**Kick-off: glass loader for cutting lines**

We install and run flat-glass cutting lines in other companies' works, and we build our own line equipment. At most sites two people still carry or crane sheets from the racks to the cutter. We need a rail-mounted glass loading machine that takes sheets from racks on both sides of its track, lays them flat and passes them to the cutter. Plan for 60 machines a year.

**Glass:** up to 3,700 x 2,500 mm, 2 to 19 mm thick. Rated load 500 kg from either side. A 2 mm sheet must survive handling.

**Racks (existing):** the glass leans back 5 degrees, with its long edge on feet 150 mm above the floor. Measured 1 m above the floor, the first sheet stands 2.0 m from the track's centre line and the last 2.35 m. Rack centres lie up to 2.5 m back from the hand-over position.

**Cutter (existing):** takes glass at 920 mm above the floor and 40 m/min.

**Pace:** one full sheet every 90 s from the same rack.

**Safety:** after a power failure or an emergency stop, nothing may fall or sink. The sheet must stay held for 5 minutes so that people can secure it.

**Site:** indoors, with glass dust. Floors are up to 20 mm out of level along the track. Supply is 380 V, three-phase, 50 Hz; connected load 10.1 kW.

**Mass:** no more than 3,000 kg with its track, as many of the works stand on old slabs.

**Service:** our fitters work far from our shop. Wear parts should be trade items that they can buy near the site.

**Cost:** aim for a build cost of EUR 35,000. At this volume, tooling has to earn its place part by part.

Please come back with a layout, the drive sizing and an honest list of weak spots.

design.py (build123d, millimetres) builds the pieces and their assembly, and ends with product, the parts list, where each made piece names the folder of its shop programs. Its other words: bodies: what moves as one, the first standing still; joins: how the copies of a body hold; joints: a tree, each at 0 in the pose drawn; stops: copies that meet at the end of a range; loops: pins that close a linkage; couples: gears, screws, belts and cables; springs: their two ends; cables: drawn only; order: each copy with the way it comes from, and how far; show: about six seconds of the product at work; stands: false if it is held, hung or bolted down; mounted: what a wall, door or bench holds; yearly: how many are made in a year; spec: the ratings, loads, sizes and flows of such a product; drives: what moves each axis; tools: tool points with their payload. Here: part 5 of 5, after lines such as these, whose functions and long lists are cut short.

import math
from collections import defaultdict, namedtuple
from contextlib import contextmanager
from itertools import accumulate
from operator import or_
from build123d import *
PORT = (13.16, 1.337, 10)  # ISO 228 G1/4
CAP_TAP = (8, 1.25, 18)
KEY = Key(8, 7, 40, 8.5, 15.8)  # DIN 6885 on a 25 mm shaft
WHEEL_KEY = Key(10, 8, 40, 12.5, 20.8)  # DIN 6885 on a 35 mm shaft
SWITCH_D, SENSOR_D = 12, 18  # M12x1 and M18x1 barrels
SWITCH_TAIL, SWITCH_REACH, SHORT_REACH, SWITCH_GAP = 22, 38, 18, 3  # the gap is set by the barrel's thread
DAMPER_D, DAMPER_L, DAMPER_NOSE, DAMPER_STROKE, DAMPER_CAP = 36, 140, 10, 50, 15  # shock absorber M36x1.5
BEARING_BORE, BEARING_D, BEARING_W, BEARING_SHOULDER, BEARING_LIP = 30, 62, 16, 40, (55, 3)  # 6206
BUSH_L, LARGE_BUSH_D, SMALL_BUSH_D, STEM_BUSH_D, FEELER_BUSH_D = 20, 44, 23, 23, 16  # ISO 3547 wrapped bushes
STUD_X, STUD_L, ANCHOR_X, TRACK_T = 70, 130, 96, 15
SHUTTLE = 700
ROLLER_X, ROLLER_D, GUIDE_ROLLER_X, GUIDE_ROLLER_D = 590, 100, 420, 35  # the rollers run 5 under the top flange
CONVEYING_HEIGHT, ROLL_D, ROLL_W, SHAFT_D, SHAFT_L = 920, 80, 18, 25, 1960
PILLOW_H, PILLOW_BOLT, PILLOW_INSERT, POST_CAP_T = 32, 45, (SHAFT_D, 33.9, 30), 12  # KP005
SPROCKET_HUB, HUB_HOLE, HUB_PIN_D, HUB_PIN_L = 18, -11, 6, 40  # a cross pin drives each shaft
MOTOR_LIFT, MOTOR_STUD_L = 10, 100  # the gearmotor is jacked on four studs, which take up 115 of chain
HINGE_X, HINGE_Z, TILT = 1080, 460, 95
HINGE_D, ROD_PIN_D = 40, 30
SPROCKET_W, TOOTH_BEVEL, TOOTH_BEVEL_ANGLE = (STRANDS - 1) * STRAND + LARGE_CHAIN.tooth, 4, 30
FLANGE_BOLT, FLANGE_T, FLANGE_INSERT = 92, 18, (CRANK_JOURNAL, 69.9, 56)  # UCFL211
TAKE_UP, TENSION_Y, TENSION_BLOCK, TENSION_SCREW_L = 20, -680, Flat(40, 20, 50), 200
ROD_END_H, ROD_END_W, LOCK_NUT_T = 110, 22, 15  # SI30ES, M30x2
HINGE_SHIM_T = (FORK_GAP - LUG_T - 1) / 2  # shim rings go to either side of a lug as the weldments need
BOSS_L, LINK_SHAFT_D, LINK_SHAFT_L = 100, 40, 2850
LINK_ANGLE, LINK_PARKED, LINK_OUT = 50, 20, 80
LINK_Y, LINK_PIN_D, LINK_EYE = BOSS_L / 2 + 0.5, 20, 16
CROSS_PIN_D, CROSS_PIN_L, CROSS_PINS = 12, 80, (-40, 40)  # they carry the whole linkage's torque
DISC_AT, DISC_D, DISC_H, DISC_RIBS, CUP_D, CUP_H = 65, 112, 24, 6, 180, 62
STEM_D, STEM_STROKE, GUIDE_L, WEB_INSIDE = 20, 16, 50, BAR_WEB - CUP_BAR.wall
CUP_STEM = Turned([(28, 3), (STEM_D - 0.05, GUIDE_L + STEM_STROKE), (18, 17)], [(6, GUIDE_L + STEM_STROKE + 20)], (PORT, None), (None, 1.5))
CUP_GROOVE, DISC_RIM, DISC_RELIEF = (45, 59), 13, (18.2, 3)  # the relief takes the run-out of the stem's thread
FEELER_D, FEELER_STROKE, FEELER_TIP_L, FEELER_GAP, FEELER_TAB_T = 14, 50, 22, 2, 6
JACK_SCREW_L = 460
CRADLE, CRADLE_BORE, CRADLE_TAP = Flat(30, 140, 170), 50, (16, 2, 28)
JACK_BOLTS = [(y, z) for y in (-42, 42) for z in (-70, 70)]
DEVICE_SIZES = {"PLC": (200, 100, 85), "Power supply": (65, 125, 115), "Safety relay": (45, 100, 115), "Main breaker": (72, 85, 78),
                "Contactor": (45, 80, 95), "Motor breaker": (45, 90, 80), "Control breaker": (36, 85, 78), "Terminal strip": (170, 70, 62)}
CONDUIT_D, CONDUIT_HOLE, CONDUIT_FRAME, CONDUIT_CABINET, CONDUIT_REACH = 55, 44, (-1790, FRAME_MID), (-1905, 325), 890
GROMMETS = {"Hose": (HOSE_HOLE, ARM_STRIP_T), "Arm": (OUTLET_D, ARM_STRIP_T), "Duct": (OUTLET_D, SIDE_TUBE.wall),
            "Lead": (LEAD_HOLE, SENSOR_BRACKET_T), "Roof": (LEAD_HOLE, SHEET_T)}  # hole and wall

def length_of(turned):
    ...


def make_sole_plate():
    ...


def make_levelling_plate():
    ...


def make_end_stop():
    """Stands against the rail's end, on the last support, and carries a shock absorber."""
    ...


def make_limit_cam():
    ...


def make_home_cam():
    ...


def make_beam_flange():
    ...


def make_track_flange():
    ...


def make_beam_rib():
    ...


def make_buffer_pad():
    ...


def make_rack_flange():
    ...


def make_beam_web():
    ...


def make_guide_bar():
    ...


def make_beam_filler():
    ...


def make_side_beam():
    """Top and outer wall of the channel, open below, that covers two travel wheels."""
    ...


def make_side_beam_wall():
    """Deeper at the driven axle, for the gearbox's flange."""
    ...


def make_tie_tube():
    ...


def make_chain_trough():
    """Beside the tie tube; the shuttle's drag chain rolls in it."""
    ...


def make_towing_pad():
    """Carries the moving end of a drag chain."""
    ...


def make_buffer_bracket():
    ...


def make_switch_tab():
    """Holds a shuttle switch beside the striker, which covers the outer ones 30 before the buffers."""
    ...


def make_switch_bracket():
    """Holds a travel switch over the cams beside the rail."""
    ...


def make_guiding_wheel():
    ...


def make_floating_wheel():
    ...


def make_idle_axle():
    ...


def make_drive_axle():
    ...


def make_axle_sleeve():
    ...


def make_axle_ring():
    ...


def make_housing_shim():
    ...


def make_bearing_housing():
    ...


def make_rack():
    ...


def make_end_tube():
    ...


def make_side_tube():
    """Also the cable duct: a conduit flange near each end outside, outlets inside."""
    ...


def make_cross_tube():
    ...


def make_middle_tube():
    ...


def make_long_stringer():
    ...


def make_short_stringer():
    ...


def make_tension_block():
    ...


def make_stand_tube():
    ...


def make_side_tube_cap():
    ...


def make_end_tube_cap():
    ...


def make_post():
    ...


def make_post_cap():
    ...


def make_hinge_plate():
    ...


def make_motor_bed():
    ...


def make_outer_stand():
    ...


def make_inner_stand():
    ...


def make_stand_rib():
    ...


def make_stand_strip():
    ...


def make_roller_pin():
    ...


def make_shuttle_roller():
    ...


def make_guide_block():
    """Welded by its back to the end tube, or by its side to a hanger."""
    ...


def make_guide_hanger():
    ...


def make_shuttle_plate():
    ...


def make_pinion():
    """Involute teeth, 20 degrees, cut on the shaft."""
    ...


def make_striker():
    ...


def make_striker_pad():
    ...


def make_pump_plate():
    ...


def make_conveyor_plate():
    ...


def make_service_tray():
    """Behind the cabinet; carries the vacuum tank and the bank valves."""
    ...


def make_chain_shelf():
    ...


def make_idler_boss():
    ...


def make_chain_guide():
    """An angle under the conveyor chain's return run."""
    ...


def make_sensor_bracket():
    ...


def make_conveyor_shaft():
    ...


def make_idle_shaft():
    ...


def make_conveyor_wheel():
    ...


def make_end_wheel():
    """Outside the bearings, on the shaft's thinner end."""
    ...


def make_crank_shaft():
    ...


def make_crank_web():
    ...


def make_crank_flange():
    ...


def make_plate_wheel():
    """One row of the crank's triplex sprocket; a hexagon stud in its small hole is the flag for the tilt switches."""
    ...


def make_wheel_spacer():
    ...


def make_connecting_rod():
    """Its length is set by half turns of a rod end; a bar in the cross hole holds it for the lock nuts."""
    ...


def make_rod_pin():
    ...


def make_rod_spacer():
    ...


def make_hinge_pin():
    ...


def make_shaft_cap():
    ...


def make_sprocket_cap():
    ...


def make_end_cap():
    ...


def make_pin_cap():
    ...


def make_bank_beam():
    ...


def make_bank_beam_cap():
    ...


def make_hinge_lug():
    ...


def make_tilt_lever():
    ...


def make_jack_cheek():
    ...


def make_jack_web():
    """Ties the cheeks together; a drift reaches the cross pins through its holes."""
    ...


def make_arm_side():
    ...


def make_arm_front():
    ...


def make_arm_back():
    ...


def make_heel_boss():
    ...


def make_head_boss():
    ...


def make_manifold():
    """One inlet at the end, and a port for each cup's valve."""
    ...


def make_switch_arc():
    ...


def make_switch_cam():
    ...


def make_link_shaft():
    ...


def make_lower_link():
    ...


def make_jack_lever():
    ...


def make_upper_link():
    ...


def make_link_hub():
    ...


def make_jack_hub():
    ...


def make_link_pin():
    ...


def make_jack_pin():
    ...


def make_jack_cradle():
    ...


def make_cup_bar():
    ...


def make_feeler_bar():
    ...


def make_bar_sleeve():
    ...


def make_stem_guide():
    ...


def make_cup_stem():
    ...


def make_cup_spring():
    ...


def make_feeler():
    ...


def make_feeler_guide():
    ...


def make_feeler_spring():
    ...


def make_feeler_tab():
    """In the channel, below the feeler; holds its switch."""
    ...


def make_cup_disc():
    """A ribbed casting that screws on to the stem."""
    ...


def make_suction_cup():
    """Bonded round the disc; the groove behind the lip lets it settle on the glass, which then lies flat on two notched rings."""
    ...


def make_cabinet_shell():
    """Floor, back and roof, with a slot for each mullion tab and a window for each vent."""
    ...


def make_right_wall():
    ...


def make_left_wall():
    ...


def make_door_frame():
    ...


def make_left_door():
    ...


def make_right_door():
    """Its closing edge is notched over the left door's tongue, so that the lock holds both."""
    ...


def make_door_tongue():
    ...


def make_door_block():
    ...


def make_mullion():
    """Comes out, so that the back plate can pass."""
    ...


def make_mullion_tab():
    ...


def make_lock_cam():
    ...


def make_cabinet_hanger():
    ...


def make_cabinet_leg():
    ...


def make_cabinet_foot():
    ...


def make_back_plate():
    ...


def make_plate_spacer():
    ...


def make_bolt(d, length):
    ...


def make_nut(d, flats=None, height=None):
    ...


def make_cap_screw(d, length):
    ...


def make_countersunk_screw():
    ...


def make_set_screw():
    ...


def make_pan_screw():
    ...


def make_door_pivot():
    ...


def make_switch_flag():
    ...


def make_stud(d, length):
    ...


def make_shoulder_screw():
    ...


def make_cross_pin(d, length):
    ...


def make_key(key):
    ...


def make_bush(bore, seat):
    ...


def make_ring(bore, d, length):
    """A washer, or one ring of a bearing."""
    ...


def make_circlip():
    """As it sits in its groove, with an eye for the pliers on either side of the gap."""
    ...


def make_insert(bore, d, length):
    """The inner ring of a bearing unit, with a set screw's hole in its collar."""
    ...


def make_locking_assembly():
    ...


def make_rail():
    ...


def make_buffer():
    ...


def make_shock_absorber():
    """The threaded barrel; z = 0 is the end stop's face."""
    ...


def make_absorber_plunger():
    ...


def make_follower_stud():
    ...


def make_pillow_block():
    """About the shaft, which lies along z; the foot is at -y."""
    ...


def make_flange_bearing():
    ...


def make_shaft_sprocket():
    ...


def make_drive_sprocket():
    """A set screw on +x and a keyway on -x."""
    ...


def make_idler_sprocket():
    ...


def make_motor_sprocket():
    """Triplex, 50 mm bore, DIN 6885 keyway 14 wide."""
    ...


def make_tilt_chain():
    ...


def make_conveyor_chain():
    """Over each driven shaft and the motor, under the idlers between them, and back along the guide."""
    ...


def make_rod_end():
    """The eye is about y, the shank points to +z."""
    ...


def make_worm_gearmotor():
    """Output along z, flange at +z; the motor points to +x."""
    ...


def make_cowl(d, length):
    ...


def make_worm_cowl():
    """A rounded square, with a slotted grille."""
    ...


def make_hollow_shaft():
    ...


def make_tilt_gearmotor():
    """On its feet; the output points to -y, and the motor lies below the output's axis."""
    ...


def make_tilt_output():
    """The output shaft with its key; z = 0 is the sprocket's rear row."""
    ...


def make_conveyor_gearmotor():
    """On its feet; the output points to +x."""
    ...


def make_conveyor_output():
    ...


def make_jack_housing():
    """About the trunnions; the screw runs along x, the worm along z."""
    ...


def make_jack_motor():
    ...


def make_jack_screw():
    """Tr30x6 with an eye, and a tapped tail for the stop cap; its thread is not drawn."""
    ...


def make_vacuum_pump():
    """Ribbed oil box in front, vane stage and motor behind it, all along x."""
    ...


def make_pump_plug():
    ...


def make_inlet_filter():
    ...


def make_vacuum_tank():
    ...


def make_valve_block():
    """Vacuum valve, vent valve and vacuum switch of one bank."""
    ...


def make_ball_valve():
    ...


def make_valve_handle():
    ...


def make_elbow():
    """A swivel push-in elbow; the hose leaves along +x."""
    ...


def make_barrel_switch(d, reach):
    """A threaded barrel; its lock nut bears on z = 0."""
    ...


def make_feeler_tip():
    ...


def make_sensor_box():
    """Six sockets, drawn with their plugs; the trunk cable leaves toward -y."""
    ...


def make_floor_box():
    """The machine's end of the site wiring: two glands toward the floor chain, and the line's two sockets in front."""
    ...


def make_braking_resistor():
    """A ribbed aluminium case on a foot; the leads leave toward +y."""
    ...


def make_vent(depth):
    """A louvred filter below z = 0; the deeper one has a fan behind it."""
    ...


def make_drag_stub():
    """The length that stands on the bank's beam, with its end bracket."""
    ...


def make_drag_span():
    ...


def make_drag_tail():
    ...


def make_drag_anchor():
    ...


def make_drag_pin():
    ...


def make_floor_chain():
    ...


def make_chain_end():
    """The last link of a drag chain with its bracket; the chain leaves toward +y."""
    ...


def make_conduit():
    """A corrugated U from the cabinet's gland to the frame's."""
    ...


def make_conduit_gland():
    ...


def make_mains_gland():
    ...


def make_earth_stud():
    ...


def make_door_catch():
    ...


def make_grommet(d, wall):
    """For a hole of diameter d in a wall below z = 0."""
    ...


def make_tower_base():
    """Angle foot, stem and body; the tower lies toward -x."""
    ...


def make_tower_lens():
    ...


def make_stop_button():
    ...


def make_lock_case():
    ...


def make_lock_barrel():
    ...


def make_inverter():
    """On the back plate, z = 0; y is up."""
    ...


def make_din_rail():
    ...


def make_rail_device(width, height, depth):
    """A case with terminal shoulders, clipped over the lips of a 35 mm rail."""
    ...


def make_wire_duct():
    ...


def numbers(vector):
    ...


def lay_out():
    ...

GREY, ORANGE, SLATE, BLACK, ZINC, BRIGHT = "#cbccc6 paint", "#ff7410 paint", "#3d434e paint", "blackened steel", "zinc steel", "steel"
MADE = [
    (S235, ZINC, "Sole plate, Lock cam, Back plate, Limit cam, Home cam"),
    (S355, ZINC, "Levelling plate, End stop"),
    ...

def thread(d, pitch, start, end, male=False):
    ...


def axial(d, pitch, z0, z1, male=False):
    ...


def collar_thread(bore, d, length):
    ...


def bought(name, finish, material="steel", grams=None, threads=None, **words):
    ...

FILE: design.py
def piece_list():
    pieces = {name: {"folder": name.lower().replace(" ", "_"), "material": material, "finish": finish} for material, finish, names in MADE for name in names.split(", ")}
    stem, neck = length_of(CUP_STEM), (CUP_STEM.outer[-1][0], CUP_STEM.threads[1])
    pieces["Cup stem"]["threads"] = [axial(*neck, stem - 14, stem, True), axial(*PORT[:2], 0, PORT[2])]
    pieces["Cup disc"]["threads"] = [axial(*neck, DISC_RELIEF[1], DISC_H)]
    worm = "worm gear motor NMRV063 25:1, 380 V 750 W, with brake and built-in encoder"
    tilt = "helical gear motor GH50 200:1, 380 V 2200 W, with brake"
    conveyor = "helical gear motor R37 8.8:1, 380 V 750 W, with brake"
    jack = "worm screw jack SWL2.5 6:1, lead screw Tr30x6, with brake motor 380 V 750 W"
    pump = "rotary vane vacuum pump 40 m3/h, 380 V 1100 W"
    drag, tower, floor_chain = "drag chain 25 x 38 with end brackets", "signal tower 24 V 6 W, three lamps", "drag chain 38 x 84, R65, 42 links, with end brackets"
    absorber, bearing = "hydraulic shock absorber M36x1.5, stroke 50, 300 J", "sealed ball bearing 6206-2RS C4"
    flange, pillow, idler = "flange bearing unit UCFL211", "pillow block bearing KP005", "idler sprocket 08B z15 with ball bearing"
    follower, rod_end, valve, lock = "eccentric cam follower bearing KRE35", "rod end bearing SI30ES", "mini ball valve G1/4", "cabinet cam lock with detent"
    silver, black = "#c3c6cb paint", "black plastic"
    pieces.update({name: {"bought": f"{standard} {name.rpartition(' ')[2]}", "finish": finish} for standard, finish, names in (
        ("ISO4017", ZINC, [f"Bolt M{d}x{length}" for d, length in BOLTS if d < 16]), ("ISO4017", BLACK, ["Bolt M16x35", "Bolt M16x55", "Bolt M16x90", "Bolt M16x200"]),
        ("ISO4762", BLACK, ["Cap screw M4x8", "Cap screw M4x25", "Cap screw M5x12", "Cap screw M8x20", "Cap screw M8x40"]),
        ("ISO10642", ZINC, ["Countersunk screw M8x20"]), ("ISO7089", ZINC, ["Washer M16"]),
        ("ISO4026", BLACK, ["Set screw M6x8"]), ("ISO7045", ZINC, ["Pan screw M5x8"]), ("ISO4032", ZINC, [f"Nut M{d}" for d in (5, 8, 10, 12, 16)])) for name in names})
    return pieces | {
        "Stud": {"bought": f"ROD M12x{STUD_L}", "finish": ZINC},
        "Motor stud": {"bought": f"ROD M8x{MOTOR_STUD_L}", "finish": ZINC},
        "Bearing inner ring": bought(bearing, BRIGHT),
        "Bearing outer ring": bought(bearing, BRIGHT),
        "Circlip": bought("internal circlip DIN 472 62 x 2", BLACK, "spring steel", flexible=True),
        "Lock nut M30": bought("thin nut M30x2", ZINC, threads=[axial(30, 2, 0, LOCK_NUT_T)]),
        "Lock nut M36": bought("thin nut M36x1.5", ZINC, threads=[axial(DAMPER_D, 1.5, 0, 10)]),
        "Lock nut M16": bought("thin nut M16x1.5", ZINC, threads=[axial(16, 1.5, 0, 8)]),
        "Panel nut M22": bought("panel nut M22x1.5", ZINC, threads=[axial(22, 1.5, 0, 5)]),
        "Trunnion screw": bought("shoulder screw ISO 7379 20 x 25, M16", BLACK, threads=[axial(16, 2, -25, -47, True)]),
        "Door pivot": bought("shoulder screw DIN 923 M6", ZINC, threads=[axial(6, 1, -2.1, -11, True)]),
        "Switch flag": bought("hexagon spacer M8 x 25, male", ZINC, threads=[axial(8, 1.25, 0, -9, True)]),
        "Cross pin": bought("hardened dowel pin ISO 8734 12 m6 x 80", BRIGHT),
        "Hub pin": bought("hardened dowel pin ISO 8734 6 m6 x 40", BRIGHT),
        **{name: bought(f"parallel key DIN 6885 {key.w} x {key.h} x {key.length}", BRIGHT)
           for name, key in (("Key", KEY), ("Wheel key", WHEEL_KEY))},
        "Hinge shim": bought("pack of shim washers DIN 988 40 x 50", BRIGHT),
        "Large bush": bought("wrapped bush 40 x 44 x 20", "bronze", "bronze"),
        "Small bush": bought("wrapped bush 20 x 23 x 20", "bronze", "bronze"),
        "Stem bush": bought("PTFE-lined wrapped bush 20 x 23 x 20", "bronze", "bronze"),
        "Feeler bush": bought("PTFE-lined wrapped bush 14 x 16 x 20", "bronze", "bronze"),
        "Locking assembly": bought("keyless locking assembly (clamp ring) Z2 40 x 65", BLACK),
        "Rail": bought("light rail 8 kg/m in Q235, cut to length", ZINC),  # bought bare and galvanised with its plates
        "Rack": bought("stock gear rack module 3, 30 x 30, in C45, cut to length and drilled", BRIGHT),
        "Buffer": bought("rubber buffer 40 x 30 with stud M10", "black rubber", "rubber NR", 70, [axial(10, 1.5, 0, -12, True)]),
        "Shock absorber": bought(absorber, BLACK, grams=750, threads=[axial(DAMPER_D, 1.5, DAMPER_NOSE, DAMPER_NOSE - DAMPER_L, True)]),
        "Absorber plunger": bought(absorber, "chrome"),
        "Follower stud": bought(follower, BRIGHT, threads=[axial(16, 1.5, -15, -32, True)]),
        "Follower ring": bought(follower, BRIGHT),
        "Pillow block": bought(pillow, "#dcdee0 paint", "zinc"),
        "Pillow block insert": bought(pillow, BRIGHT, threads=collar_thread(*PILLOW_INSERT)),
        "Flange bearing": bought(flange, "#2f5a3a paint", "cast iron"),
        "Flange bearing insert": bought(flange, BLACK, threads=collar_thread(*FLANGE_INSERT)),
        "Shaft sprocket": bought("sprocket 08B z15, bore 25, with a cross hole", BLACK),
        "Drive sprocket": bought("sprocket 08B z15, bore 25, with keyway", BLACK, threads=[thread(6, 1, (SHAFT_D / 2, 0, HUB_HOLE), (22, 0, HUB_HOLE))]),
        "Idler sprocket": bought(idler, BLACK),
        "Idler ring": bought(idler, BRIGHT),
        "Motor sprocket": bought("triplex sprocket 12B-3 z19, bore 50", BLACK),
        "Tilt chain": bought("roller chain 12B-3", "#45423e paint"),
        "Conveyor chain": bought("roller chain 08B-1", "#55534f paint"),
        "Rod end": bought(rod_end, ZINC, threads=[axial(30, 2, ROD_END_H - 48, ROD_END_H)]),
        "Rod end ball": bought(rod_end, BRIGHT),
        "Worm gearmotor": bought(worm, silver, "aluminium", 17000),
        "Hollow shaft": bought(worm, BRIGHT),
        "Worm motor cowl": bought(worm, "black paint", grams=400),
        "Tilt gearmotor": bought(tilt, "#4b4f57 paint", "cast iron", 88000),
        "Tilt output": bought(tilt, BRIGHT, threads=[axial(*CAP_TAP[:2], SPROCKET_W - 0.5 - CAP_TAP[2], SPROCKET_W - 0.5)]),
        "Conveyor gearmotor": bought(conveyor, "#4c5860 paint", "cast iron", 26000),
        "Conveyor output": bought(conveyor, BRIGHT),
        "Jack housing": bought(jack, "#1c4fae paint", "cast iron", 11000, [thread(10, 1.5, (-CRADLE.w / 2, *p), (-CRADLE.w / 2 - 16, *p)) for p in JACK_BOLTS]),
        "Jack screw": bought(jack, BRIGHT, grams=2500, threads=[thread(*CAP_TAP[:2], (-JACK_SCREW_L, 0, 0), (CAP_TAP[2] - JACK_SCREW_L, 0, 0))]),
        "Jack motor": bought(jack, silver, "aluminium", 10000),
        "Jack motor cowl": bought(jack, "#3a3b3e paint", grams=300),
        "Vacuum pump": bought(pump, silver, "aluminium", 36000, [thread(20, 1.5, (130, 35, 190), (130, 35, 176))]),
        "Pump cowl": bought(pump, "black paint", grams=400),
        "Pump plug": bought(pump, black, "PA6"),
        "Inlet filter": bought("vacuum filter with check valve", "#d8d2bf plastic", "PA6", 300, [axial(20, 1.5, 0, -12, True)]),
        "Vacuum tank": bought("vacuum tank 9 l", GREY, grams=7000),
        "Valve block": bought("bistable vacuum and vent solenoid valves with vacuum switch, 24 V 10 W", black, "aluminium", 1200),
        "Ball valve": bought(valve, "brass", "brass", threads=[axial(*PORT[:2], 0, -8, True)]),
        "Valve handle": bought(valve, "#d41f26 plastic", "PA6"),
        "Elbow": bought("swivel push-in elbow G1/4 for 10 mm hose", "nickel", "brass", threads=[axial(*PORT[:2], 0, -8, True)]),
        "Proximity switch": bought("proximity switch M12x1 x 60, range 8 mm, 24 V", "nickel", "brass", 40, [axial(SWITCH_D, 1, 0, -SWITCH_REACH, True)]),
        "Short switch": bought("proximity switch M12x1 x 40, range 4 mm, 24 V", "nickel", "brass", 30, [axial(SWITCH_D, 1, 0, -SHORT_REACH, True)]),
        "Sheet sensor": bought("photoelectric sensor M18x1, 24 V", "white plastic", "PBT-GF30", 50, [axial(SENSOR_D, 1, 0, -48, True)]),
        "Sensor box": bought("M12 distribution box, six sockets, 24 V", "#2c2c2e plastic", "PBT-GF30", 250),
        "Feeler tip": bought("nylon knob 26 with stud M8", "white plastic", "PA6", threads=[axial(8, 1.25, 0, -14, True)]),
        **{f"Drag chain {part}": bought(drag, black, "PA6") for part in ("stub", "span", "tail", "anchor")},
        "Drag chain pin": bought(drag, "#f0d420 plastic", "PA6"),
        "Floor chain": bought(floor_chain, black, "PA6"),
        "Floor chain end": bought(floor_chain, black, "PA6"),
        "Shuttle chain end": bought("drag chain 38 x 84, R65, 17 links, with end brackets", black, "PA6"),
        "Floor box": bought("terminal box with a 380 V 32 A inlet and a keyed 24-pole control socket", "grey paint", "aluminium", 2200),
        "Braking resistor": bought("braking resistor 250 ohm 300 W, aluminium case, with thermal cut-out", "aluminium", "aluminium", 650),
        "Filter fan": bought("filter fan 120, 24 V 6 W, 60 m3/h", "grey plastic", "ABS V0", 400),
        "Outlet filter": bought("outlet filter 120", "grey plastic", "ABS V0", 120),
        "Conduit": bought("corrugated conduit hose AD54.5", black, "TPE", tube=CONDUIT_D),
        "Conduit gland": bought("flanged conduit gland with clip", black, "PA6"),
        **{f"{use} grommet": bought(f"rubber grommet {d} x {wall}", "black rubber", "rubber EPDM") for use, (d, wall) in GROMMETS.items()},
        "Tower base": bought(tower, "white plastic", "ABS"),
        **{f"{colour} lens": bought(tower, f"{shade} plastic", "PC", 60) for colour, shade in (("Red", "#e0222c"), ("Green", "#1fb069"), ("Yellow", "#ffd21e"))},
        "Stop button": bought("emergency stop button 22 mm, two contacts, 24 V", "#d41f26 plastic", "PA6", threads=[axial(22, 1.5, 0, -40, True)]),
        "Lock case": bought(lock, black, "zinc", threads=[axial(22, 1.5, 0, -16, True)]),
        "Lock barrel": bought(lock, "chrome", "zinc", threads=[axial(5, 0.8, -29.8, -19.8)]),
        "Mains gland": bought("cable gland M22x1.5 with cord grip, 10 to 14 mm", black, "PA6", threads=[axial(22, 1.5, 0, -10, True)]),
        "Earth stud": bought("flanged weld stud M6 with nut, for earthing", ZINC),
        "Door catch": bought("pot magnet 16, 30 N, with stud M5", ZINC, threads=[axial(5, 0.8, 0, -10, True)]),
        "Motor breaker": bought("motor protection circuit breaker 380 V, 1.6 to 4 A", "#d9dadc plastic", "PA6 V0", 300),
        "Control breaker": bought("circuit breaker, two poles, 380 V 2 A", "white plastic", "PA6 V0", 220),
        "Inverter": bought("frequency inverter 380 V, 2.2 kW class, with braking chopper and brake output", "#33363b plastic", "ABS V0", 1500),
        "DIN rail": bought("DIN rail 35 x 7.5", ZINC),
        "Wire duct": bought("slotted wire duct 40 x 60", "grey plastic", "PVC"),
        "PLC": bought("PLC 24 V, 36 inputs with three encoder counters, 24 outputs", "#4a4f57 plastic", "ABS V0", 700),
        "Power supply": bought("power supply 380 V to 24 V 5 A", "aluminium", "aluminium", 700),
        "Safety relay": bought("two-channel safety relay 24 V", "#f0c814 plastic", "PA6 V0", 250),
        "Main breaker": bought("circuit breaker, four poles, 380 V 25 A", "white plastic", "PA6 V0", 500),
        "Contactor": bought("contactor 380 V 25 A, 24 V coil", "#d9dadc plastic", "PA6 V0", 400),
        "Terminal strip": bought("two-tier terminal strip, 50 ways, with earth terminals and 24 V fuses", "grey plastic", "PA6 V0", 500),
    }


BOLTS = [(5, 12), (6, 12), (6, 16), (8, 25), (8, 30), (10, 20), (10, 30), (10, 45), (12, 25), (12, 35)]
layout = lay_out()

if __name__ == "__main__":
    assembly = Compound(children=[
        *layout.copies("Sole plate", make_sole_plate()),  # Sole plate
        *layout.copies("Stud", make_stud(12, STUD_L)),  # Stud
        *layout.copies("Nut M12", make_nut(12)),  # Nut M12
        *layout.copies("Rail", make_rail()),  # Rail
        *layout.copies("Levelling plate", make_levelling_plate()),  # Levelling plate
        *layout.copies("End stop", make_end_stop()),  # End stop
        *layout.copies("Limit cam", make_limit_cam()),  # Limit cam
        *layout.copies("Home cam", make_home_cam()),  # Home cam
        *layout.copies("Shock absorber", make_shock_absorber()),  # Shock absorber
        *layout.copies("Absorber plunger", make_absorber_plunger()),  # Absorber plunger
        *layout.copies("Lock nut M36", make_nut(DAMPER_D, 46, 10)),  # Lock nut M36
        *layout.copies("Buffer", make_buffer()),  # Buffer
        *layout.copies("Floor chain", make_floor_chain()),  # Floor chain
        *layout.copies("Floor chain end", make_chain_end()),  # Floor chain end
        *layout.copies("Shuttle chain end", make_chain_end()),  # Shuttle chain end
        *layout.copies("Floor box", make_floor_box()),  # Floor box
        *layout.copies("Track flange", make_track_flange()),  # Track flange
        *layout.copies("Beam rib", make_beam_rib()),  # Beam rib
        *layout.copies("Buffer pad", make_buffer_pad()),  # Buffer pad
        *layout.copies("Beam flange", make_beam_flange()),  # Beam flange
        *layout.copies("Beam web", make_beam_web()),  # Beam web
        *layout.copies("Guide bar", make_guide_bar()),  # Guide bar
        *layout.copies("Rack flange", make_rack_flange()),  # Rack flange
        *layout.copies("Side beam wall", make_side_beam_wall()),  # Side beam wall
        *layout.copies("Side beam", make_side_beam()),  # Side beam
        *layout.copies("Beam filler", make_beam_filler()),  # Beam filler
        *layout.copies("Switch bracket", make_switch_bracket()),  # Switch bracket
        *layout.copies("Tie tube", make_tie_tube()),  # Tie tube
        *layout.copies("Chain trough", make_chain_trough()),  # Chain trough

        *layout.copies("Towing pad", make_towing_pad()),  # Towing pad
        *layout.copies("Sensor box", make_sensor_box()),  # Sensor box
        *layout.copies("Cap screw M4x25", make_cap_screw(4, 25)),  # Cap screw M4x25
        *layout.copies("Buffer bracket", make_buffer_bracket()),  # Buffer bracket
        *layout.copies("Switch tab", make_switch_tab()),  # Switch tab
        *layout.copies("Proximity switch", make_barrel_switch(SWITCH_D, SWITCH_REACH)),  # Proximity switch
        *layout.copies("Guiding wheel", make_guiding_wheel()),  # Guiding wheel
        *layout.copies("Drive axle", make_drive_axle()),  # Drive axle
        *layout.copies("Key", make_key(KEY)),  # Key
        *layout.copies("Wheel key", make_key(WHEEL_KEY)),  # Wheel key
        *layout.copies("Axle ring", make_axle_ring()),  # Axle ring
        *layout.copies("Housing shim", make_housing_shim()),  # Housing shim
        *layout.copies("Bolt M6x16", make_bolt(6, 16)),  # Bolt M6x16
        *layout.copies("Bearing housing", make_bearing_housing()),  # Bearing housing
        *layout.copies("Bearing inner ring", make_ring(BEARING_BORE, 40.4, BEARING_W)),  # Bearing inner ring
        *layout.copies("Bearing outer ring", make_ring(40.5, BEARING_D, BEARING_W)),  # Bearing outer ring
        *layout.copies("Bolt M6x12", make_bolt(6, 12)),  # Bolt M6x12
        *layout.copies("Axle sleeve", make_axle_sleeve()),  # Axle sleeve
        *layout.copies("Worm gearmotor", make_worm_gearmotor()),  # Worm gearmotor
        *layout.copies("Hollow shaft", make_hollow_shaft()),  # Hollow shaft
        *layout.copies("Worm motor cowl", make_worm_cowl()),  # Worm motor cowl
        *layout.copies("Pin cap", make_pin_cap()),  # Pin cap
        *layout.copies("Countersunk screw M8x20", make_countersunk_screw()),  # Countersunk screw M8x20
        *layout.copies("Bolt M10x30", make_bolt(10, 30)),  # Bolt M10x30
        *layout.copies("Nut M10", make_nut(10)),  # Nut M10
        *layout.copies("Idle axle", make_idle_axle()),  # Idle axle
        *layout.copies("Floating wheel", make_floating_wheel()),  # Floating wheel
        *layout.copies("Rack", make_rack()),  # Rack
        *layout.copies("Cap screw M8x40", make_cap_screw(8, 40)),  # Cap screw M8x40
        *layout.copies("Middle tube", make_middle_tube()),  # Middle tube
        *layout.copies("Side tube", make_side_tube()),  # Side tube
        *layout.copies("Side tube cap", make_side_tube_cap()),  # Side tube cap
        *layout.copies("Cross tube", make_cross_tube()),  # Cross tube
        *layout.copies("End tube", make_end_tube()),  # End tube
        *layout.copies("End tube cap", make_end_tube_cap()),  # End tube cap
        *layout.copies("Roller pin", make_roller_pin()),  # Roller pin
        *layout.copies("Guide block", make_guide_block()),  # Guide block
        *layout.copies("Guide hanger", make_guide_hanger()),  # Guide hanger
        *layout.copies("Hinge plate", make_hinge_plate()),  # Hinge plate
        *layout.copies("Long stringer", make_long_stringer()),  # Long stringer
        *layout.copies("Short stringer", make_short_stringer()),  # Short stringer
        *layout.copies("Tension block", make_tension_block()),  # Tension block
        *layout.copies("Stand tube", make_stand_tube()),  # Stand tube
        *layout.copies("Chain shelf", make_chain_shelf()),  # Chain shelf
        *layout.copies("Motor bed", make_motor_bed()),  # Motor bed
        *layout.copies("Inner stand", make_inner_stand()),  # Inner stand
        *layout.copies("Stand rib", make_stand_rib()),  # Stand rib
        *layout.copies("Stand strip", make_stand_strip()),  # Stand strip
        *layout.copies("Outer stand", make_outer_stand()),  # Outer stand
        *layout.copies("Post", make_post()),  # Post
        *layout.copies("Post cap", make_post_cap()),  # Post cap
        *layout.copies("Sensor bracket", make_sensor_bracket()),  # Sensor bracket
        *layout.copies("Idler boss", make_idler_boss()),  # Idler boss
        *layout.copies("Chain guide", make_chain_guide()),  # Chain guide
        *layout.copies("Shuttle plate", make_shuttle_plate()),  # Shuttle plate
        *layout.copies("Striker pad", make_striker_pad()),  # Striker pad
        *layout.copies("Pump plate", make_pump_plate()),  # Pump plate
        *layout.copies("Conveyor plate", make_conveyor_plate()),  # Conveyor plate
        *layout.copies("Service tray", make_service_tray()),  # Service tray
        *layout.copies("Cabinet hanger", make_cabinet_hanger()),  # Cabinet hanger
        *layout.copies("Cabinet leg", make_cabinet_leg()),  # Cabinet leg
        *layout.copies("Cabinet foot", make_cabinet_foot()),  # Cabinet foot
        *layout.copies("Shuttle roller", make_shuttle_roller()),  # Shuttle roller
        *layout.copies("Circlip", make_circlip()),  # Circlip
        *layout.copies("End cap", make_end_cap()),  # End cap
        *layout.copies("Follower stud", make_follower_stud()),  # Follower stud
        *layout.copies("Follower ring", make_ring(24.1, GUIDE_ROLLER_D, 18)),  # Follower ring
        *layout.copies("Lock nut M16", make_nut(16, 24, 8)),  # Lock nut M16
        *layout.copies("Pinion", make_pinion()),  # Pinion
        *layout.copies("Bolt M10x20", make_bolt(10, 20)),  # Bolt M10x20
        *layout.copies("Striker", make_striker()),  # Striker
        *layout.copies("Bolt M12x35", make_bolt(12, 35)),  # Bolt M12x35
        *layout.copies("Crank shaft", make_crank_shaft()),  # Crank shaft
        *layout.copies("Crank flange", make_crank_flange()),  # Crank flange
        *layout.copies("Crank web", make_crank_web()),  # Crank web
        *layout.copies("Plate wheel", make_plate_wheel()),  # Plate wheel
        *layout.copies("Wheel spacer", make_wheel_spacer()),  # Wheel spacer
        *layout.copies("Bolt M16x90", make_bolt(16, 90)),  # Bolt M16x90
        *layout.copies("Nut M16", make_nut(16)),  # Nut M16
        *layout.copies("Switch flag", make_switch_flag()),  # Switch flag
        *layout.copies("Flange bearing", make_flange_bearing()),  # Flange bearing
        *layout.copies("Flange bearing insert", make_insert(*FLANGE_INSERT)),  # Flange bearing insert
        *layout.copies("Set screw M6x8", make_set_screw()),  # Set screw M6x8
        *layout.copies("Bolt M16x35", make_bolt(16, 35)),  # Bolt M16x35
        *layout.copies("Short switch", make_barrel_switch(SWITCH_D, SHORT_REACH)),  # Short switch
        *layout.copies("Tilt gearmotor", make_tilt_gearmotor()),  # Tilt gearmotor
        *layout.copies("Tilt output", make_tilt_output()),  # Tilt output
        *layout.copies("Motor sprocket", make_motor_sprocket()),  # Motor sprocket
        *layout.copies("Sprocket cap", make_sprocket_cap()),  # Sprocket cap
        *layout.copies("Bolt M16x55", make_bolt(16, 55)),  # Bolt M16x55
        *layout.copies("Washer M16", make_ring(17, 30, 3)),  # Washer M16
        *layout.copies("Bolt M16x200", make_bolt(16, TENSION_SCREW_L)),  # Bolt M16x200
        *layout.copies("Tilt chain", make_tilt_chain()),  # Tilt chain
        *layout.copies("Vacuum pump", make_vacuum_pump()),  # Vacuum pump
        *layout.copies("Pump cowl", make_cowl(134, 62)),  # Pump cowl
        *layout.copies("Pump plug", make_pump_plug()),  # Pump plug
        *layout.copies("Bolt M8x25", make_bolt(8, 25)),  # Bolt M8x25
        *layout.copies("Inlet filter", make_inlet_filter()),  # Inlet filter
        *layout.copies("Vacuum tank", make_vacuum_tank()),  # Vacuum tank
        *layout.copies("Bolt M8x30", make_bolt(8, 30)),  # Bolt M8x30
        *layout.copies("Nut M8", make_nut(8)),  # Nut M8
        *layout.copies("Valve block", make_valve_block()),  # Valve block
        *layout.copies("Cabinet shell", make_cabinet_shell()),  # Cabinet shell
        *layout.copies("Right wall", make_right_wall()),  # Right wall
        *layout.copies("Left wall", make_left_wall()),  # Left wall
        *layout.copies("Mullion tab", make_mullion_tab()),  # Mullion tab
        *layout.copies("Door block", make_door_block()),  # Door block
        *layout.copies("Earth stud", make_earth_stud()),  # Earth stud
        *layout.copies("Door frame", make_door_frame()),  # Door frame
        *layout.copies("Braking resistor", make_braking_resistor()),  # Braking resistor
        *layout.copies("Filter fan", make_vent(40)),  # Filter fan
        *layout.copies("Outlet filter", make_vent(12)),  # Outlet filter
        *layout.copies("Plate spacer", make_plate_spacer()),  # Plate spacer
        *layout.copies("Back plate", make_back_plate()),  # Back plate
        *layout.copies("Inverter", make_inverter()),  # Inverter
        *layout.copies("DIN rail", make_din_rail()),  # DIN rail
        *layout.copies("Wire duct", make_wire_duct()),  # Wire duct
        *layout.copies("Cap screw M4x8", make_cap_screw(4, 8)),  # Cap screw M4x8
        *layout.copies("Power supply", make_rail_device(*DEVICE_SIZES["Power supply"])),  # Power supply
        *layout.copies("PLC", make_rail_device(*DEVICE_SIZES["PLC"])),  # PLC
        *layout.copies("Safety relay", make_rail_device(*DEVICE_SIZES["Safety relay"])),  # Safety relay
        *layout.copies("Control breaker", make_rail_device(*DEVICE_SIZES["Control breaker"])),  # Control breaker
        *layout.copies("Main breaker", make_rail_device(*DEVICE_SIZES["Main breaker"])),  # Main breaker
        *layout.copies("Contactor", make_rail_device(*DEVICE_SIZES["Contactor"])),  # Contactor
        *layout.copies("Motor breaker", make_rail_device(*DEVICE_SIZES["Motor breaker"])),  # Motor breaker
        *layout.copies("Terminal strip", make_rail_device(*DEVICE_SIZES["Terminal strip"])),  # Terminal strip
        *layout.copies("Stop button", make_stop_button()),  # Stop button
        *layout.copies("Panel nut M22", make_nut(22, 27, 5)),  # Panel nut M22
        *layout.copies("Mains gland", make_mains_gland()),  # Mains gland
        *layout.copies("Roof grommet", make_grommet(*GROMMETS["Roof"])),  # Roof grommet
        *layout.copies("Tower base", make_tower_base()),  # Tower base
        *layout.copies("Red lens", make_tower_lens()),  # Red lens
        *layout.copies("Green lens", make_tower_lens()),  # Green lens
        *layout.copies("Yellow lens", make_tower_lens()),  # Yellow lens
        *layout.copies("Bolt M5x12", make_bolt(5, 12)),  # Bolt M5x12
        *layout.copies("Nut M5", make_nut(5)),  # Nut M5
        *layout.copies("Conduit gland", make_conduit_gland()),  # Conduit gland
        *layout.copies("Cap screw M5x12", make_cap_screw(5, 12)),  # Cap screw M5x12
        *layout.copies("Right door", make_right_door()),  # Right door
        *layout.copies("Lock case", make_lock_case()),  # Lock case
        *layout.copies("Lock barrel", make_lock_barrel()),  # Lock barrel
        *layout.copies("Mullion", make_mullion()),  # Mullion
        *layout.copies("Door catch", make_door_catch()),  # Door catch
        *layout.copies("Lock cam", make_lock_cam()),  # Lock cam
        *layout.copies("Pan screw M5x8", make_pan_screw()),  # Pan screw M5x8
        *layout.copies("Door pivot", make_door_pivot()),  # Door pivot
        *layout.copies("Left door", make_left_door()),  # Left door
        *layout.copies("Door tongue", make_door_tongue()),  # Door tongue
        *layout.copies("Duct grommet", make_grommet(*GROMMETS["Duct"])),  # Duct grommet
        *layout.copies("Conduit", make_conduit()),  # Conduit
        *layout.copies("Motor stud", make_stud(8, MOTOR_STUD_L)),  # Motor stud
        *layout.copies("Conveyor gearmotor", make_conveyor_gearmotor()),  # Conveyor gearmotor
        *layout.copies("Conveyor output", make_conveyor_output()),  # Conveyor output
        *layout.copies("Shaft sprocket", make_shaft_sprocket()),  # Shaft sprocket
        *layout.copies("Drive sprocket", make_drive_sprocket()),  # Drive sprocket
        *layout.copies("Idler ring", make_ring(12.2, 21.9, 12)),  # Idler ring
        *layout.copies("Idler sprocket", make_idler_sprocket()),  # Idler sprocket
        *layout.copies("Bolt M12x25", make_bolt(12, 25)),  # Bolt M12x25
        *layout.copies("Conveyor shaft", make_conveyor_shaft()),  # Conveyor shaft
        *layout.copies("Idle shaft", make_idle_shaft()),  # Idle shaft
        *layout.copies("Hub pin", make_cross_pin(HUB_PIN_D, HUB_PIN_L)),  # Hub pin
        *layout.copies("Conveyor wheel", make_conveyor_wheel()),  # Conveyor wheel
        *layout.copies("End wheel", make_end_wheel()),  # End wheel
        *layout.copies("Pillow block", make_pillow_block()),  # Pillow block
        *layout.copies("Pillow block insert", make_insert(*PILLOW_INSERT)),  # Pillow block insert
        *layout.copies("Cap screw M8x20", make_cap_screw(8, 20)),  # Cap screw M8x20
        *layout.copies("Lead grommet", make_grommet(*GROMMETS["Lead"])),  # Lead grommet
        *layout.copies("Sheet sensor", make_barrel_switch(SENSOR_D, 48)),  # Sheet sensor
        *layout.copies("Conveyor chain", make_conveyor_chain()),  # Conveyor chain
        *layout.copies("Bank beam", make_bank_beam()),  # Bank beam
        *layout.copies("Bank beam cap", make_bank_beam_cap()),  # Bank beam cap
        *layout.copies("Arm side", make_arm_side()),  # Arm side
        *layout.copies("Arm front", make_arm_front()),  # Arm front
        *layout.copies("Arm back", make_arm_back()),  # Arm back
        *layout.copies("Heel boss", make_heel_boss()),  # Heel boss
        *layout.copies("Head boss", make_head_boss()),  # Head boss
        *layout.copies("Hinge lug", make_hinge_lug()),  # Hinge lug
        *layout.copies("Tilt lever", make_tilt_lever()),  # Tilt lever
        *layout.copies("Jack cheek", make_jack_cheek()),  # Jack cheek
        *layout.copies("Jack web", make_jack_web()),  # Jack web
        *layout.copies("Switch arc", make_switch_arc()),  # Switch arc
        *layout.copies("Manifold", make_manifold()),  # Manifold
        *layout.copies("Large bush", make_bush(LINK_SHAFT_D + 0.06, LARGE_BUSH_D)),  # Large bush
        *layout.copies("Small bush", make_bush(LINK_PIN_D, SMALL_BUSH_D)),  # Small bush
        *layout.copies("Arm grommet", make_grommet(*GROMMETS["Arm"])),  # Arm grommet
        *layout.copies("Hose grommet", make_grommet(*GROMMETS["Hose"])),  # Hose grommet
        *layout.copies("Elbow", make_elbow()),  # Elbow
        *layout.copies("Ball valve", make_ball_valve()),  # Ball valve
        *layout.copies("Valve handle", make_valve_handle()),  # Valve handle
        *layout.copies("Cup bar", make_cup_bar()),  # Cup bar
        *layout.copies("Bar sleeve", make_bar_sleeve()),  # Bar sleeve
        *layout.copies("Stem guide", make_stem_guide()),  # Stem guide
        *layout.copies("Stem bush", make_bush(STEM_D, STEM_BUSH_D)),  # Stem bush
        *layout.copies("Cup stem", make_cup_stem()),  # Cup stem
        *layout.copies("Cup spring", make_cup_spring()),  # Cup spring
        *layout.copies("Cup disc", make_cup_disc()),  # Cup disc
        *layout.copies("Suction cup", make_suction_cup()),  # Suction cup
        *layout.copies("Link pin", make_link_pin()),  # Link pin
        *layout.copies("Upper link", make_upper_link()),  # Upper link
        *layout.copies("Lower link", make_lower_link()),  # Lower link
        *layout.copies("Link hub", make_link_hub()),  # Link hub
        *layout.copies("Locking assembly", make_locking_assembly()),  # Locking assembly
        *layout.copies("Feeler bar", make_feeler_bar()),  # Feeler bar
        *layout.copies("Feeler", make_feeler()),  # Feeler
        *layout.copies("Feeler guide", make_feeler_guide()),  # Feeler guide
        *layout.copies("Feeler tab", make_feeler_tab()),  # Feeler tab
        *layout.copies("Feeler bush", make_bush(FEELER_D, FEELER_BUSH_D)),  # Feeler bush
        *layout.copies("Feeler spring", make_feeler_spring()),  # Feeler spring
        *layout.copies("Feeler tip", make_feeler_tip()),  # Feeler tip
        *layout.copies("Jack hub", make_jack_hub()),  # Jack hub
        *layout.copies("Jack lever", make_jack_lever()),  # Jack lever
        *layout.copies("Switch cam", make_switch_cam()),  # Switch cam
        *layout.copies("Link shaft", make_link_shaft()),  # Link shaft
        *layout.copies("Cross pin", make_cross_pin(CROSS_PIN_D, CROSS_PIN_L)),  # Cross pin
        *layout.copies("Jack housing", make_jack_housing()),  # Jack housing
        *layout.copies("Jack screw", make_jack_screw()),  # Jack screw
        *layout.copies("Jack motor", make_jack_motor()),  # Jack motor
        *layout.copies("Jack motor cowl", make_cowl(112, 36)),  # Jack motor cowl
        *layout.copies("Jack cradle", make_jack_cradle()),  # Jack cradle
        *layout.copies("Bolt M10x45", make_bolt(10, 45)),  # Bolt M10x45
        *layout.copies("Trunnion screw", make_shoulder_screw()),  # Trunnion screw
        *layout.copies("Jack pin", make_jack_pin()),  # Jack pin
        *layout.copies("Hinge pin", make_hinge_pin()),  # Hinge pin
        *layout.copies("Hinge shim", make_ring(HINGE_D + 0.1, 50, HINGE_SHIM_T)),  # Hinge shim
        *layout.copies("Shaft cap", make_shaft_cap()),  # Shaft cap
        *layout.copies("Connecting rod", make_connecting_rod()),  # Connecting rod
        *layout.copies("Lock nut M30", make_nut(30, 46, LOCK_NUT_T)),  # Lock nut M30
        *layout.copies("Rod end", make_rod_end()),  # Rod end
        *layout.copies("Rod end ball", make_ring(ROD_PIN_D, 40.9, ROD_END_W)),  # Rod end ball
        *layout.copies("Rod spacer", make_rod_spacer()),  # Rod spacer
        *layout.copies("Rod pin", make_rod_pin()),  # Rod pin
        *layout.copies("Drag chain stub", make_drag_stub()),  # Drag chain stub
        *layout.copies("Drag chain span", make_drag_span()),  # Drag chain span
        *layout.copies("Drag chain tail", make_drag_tail()),  # Drag chain tail
        *layout.copies("Drag chain anchor", make_drag_anchor()),  # Drag chain anchor
        *layout.copies("Drag chain pin", make_drag_pin()),  # Drag chain pin
    ])

PARK, PRESS = LINK_PARKED - LINK_ANGLE, LINK_OUT - LINK_ANGLE
# The left bank lies down out of the sheet's way. The right one peels a sheet off its rack and lays it on the wheels,
# which roll it to the cutter; then they stand up again, one after the other.
CYCLE = [({"left cups": PARK, "right cups": PARK}, 0.4), ({"travel": -1800, "left tilt": -TILT}, 1.3), ({"shuttle": SHUTTLE}, 0.7),
         ({"right cups": PRESS}, 0.5), ({"right cups": 0}, 0.5), ({"shuttle": 0}, 0.7), ({"right tilt": -TILT}, 1.3),
         ({"right cups": PARK, "travel": 0}, 1), ({"conveyor": -1080}, 0.8), ({"right tilt": 0}, 0.9), ({"left tilt": 0}, 0.9),
         ({"left cups": 0, "right cups": 0}, 0.4)]
product = {
    "name": "Rail-travelling double-sided glass loader",
    "yearly": 60,
    "pieces": piece_list(),
    "bodies": dict(layout.bodies),
    # Screws and nuts go in with threadlocker, cross pins with retaining compound, and the threads of the vacuum's way with sealant.
    # The hole of each cross pin is reamed through hub and shaft together.
    "joins": layout.joins,
    "joints": layout.joints,
    "stops": layout.stops,
    "springs": layout.springs,
    "loops": layout.loops,
    "couples": layout.couples,
    "drives": layout.drives,
    "tools": [{"on": cup, "at": numbers((layout.places["Suction cup"][k] * Pos(0, 0, CUP_H)).position), "payload_kg": 500}
              for k, cup in enumerate(layout.names("Suction cup")) if k % 12 == 4],
    # The line's control desk and the fence stand outside the machine's reach and are left out. Their 18-core cable plugs into the floor box and
    #   runs beside the mains to the terminal strip: two channels each of desk stop and fence gate, reset, start, and the cutter's handshake.
    # 380 V, 3 phases and earth, 23 A at most: the desk's isolator, floor box, floor chain, shuttle chain, gland in the left wall, 25 A main breaker.
    #   Behind contactors 1 and 2, which the safety relay drops when the cabinet's or the desk's stop is pressed or the gate is opened:
    #     inverters 1 and 2: tilt motors, 5 A each, limited to 110% torque; 3: conveyor, 2 A; 4: shuttle, 2 A; 5: both travel motors, 4 A; these at 150%;
    #     a braking resistor each on inverters 1, 2 and 5, good for 2.4 kW at 780 V: laying a sheet down returns up to 0.8 kW, 3.8 kJ a cycle;
    #     motor breakers 2 and 3 and reversing contactors 3 to 6: jack motors, 2 A each, through the banks' drag chains.
    #     Each motor has one screened 9 mm cable with an earth core, which also feeds its spring-applied brake; the pump has no brake.
    #   Ahead of them, so that a stop keeps the vacuum: motor breaker 1 and contactor 7 for the pump, 2.7 A; 2 A breaker and power supply.
    # 24 V, 5 A from the power supply: PLC, safety relay, contactor coils, signal tower, filter fan and, from the fused terminal strip,
    #   on a 4 mm cable each: two valve blocks, 4 tilt switches, 2 sheet sensors, and the encoders of the shuttle and both travel motors;
    #   on a 9 mm trunk to each bank's sensor box: 3 linkage switches (parked, carrying, pressed) and 2 feeler switches;
    #   on a 9 mm trunk to the carriage's sensor box: a home and two limit switches each for travel and shuttle.
    #   The PLC counts the encoders from the home switches; a limit switch stops its inverter in that direction and drops the brakes.
    # Interlocks, also in hand mode: the banks' top cups cross each other's way, so a bank tilts only while the other is on its flat and parked
    #   switches or, with no sheet on the cups, on its raised switch. A lowered jack's tail hangs inside the carriage, so the shuttle goes more than
    #   600 toward a side only while that side's bank is on its raised switch, and that bank does not tilt until the shuttle is back.
    # Earth: from the terminal strip to the frame, to a stud on each cabinet wall, and on to each door.
    # Vacuum, -85 kPa: pump, filter with check valve, tank, one valve block a bank, a hose to each manifold, a ball valve and hose for each cup.
    "cables": layout.cables,
    "order": layout.steps,
    "show": [{"move": pose, "seconds": seconds} for pose, (_, seconds) in zip(accumulate((move for move, _ in CYCLE), or_), CYCLE)],
    "stands": False,
    "mounted": layout.names("Sole plate") + ["Floor chain-1", "Floor box-1"],  # their floor anchors are not drawn
    "spec": {"grams": 2720000, "volts": 380, "watts": 10100},  # the mass is an estimate: 2,560 kg and 160 kg of track
}
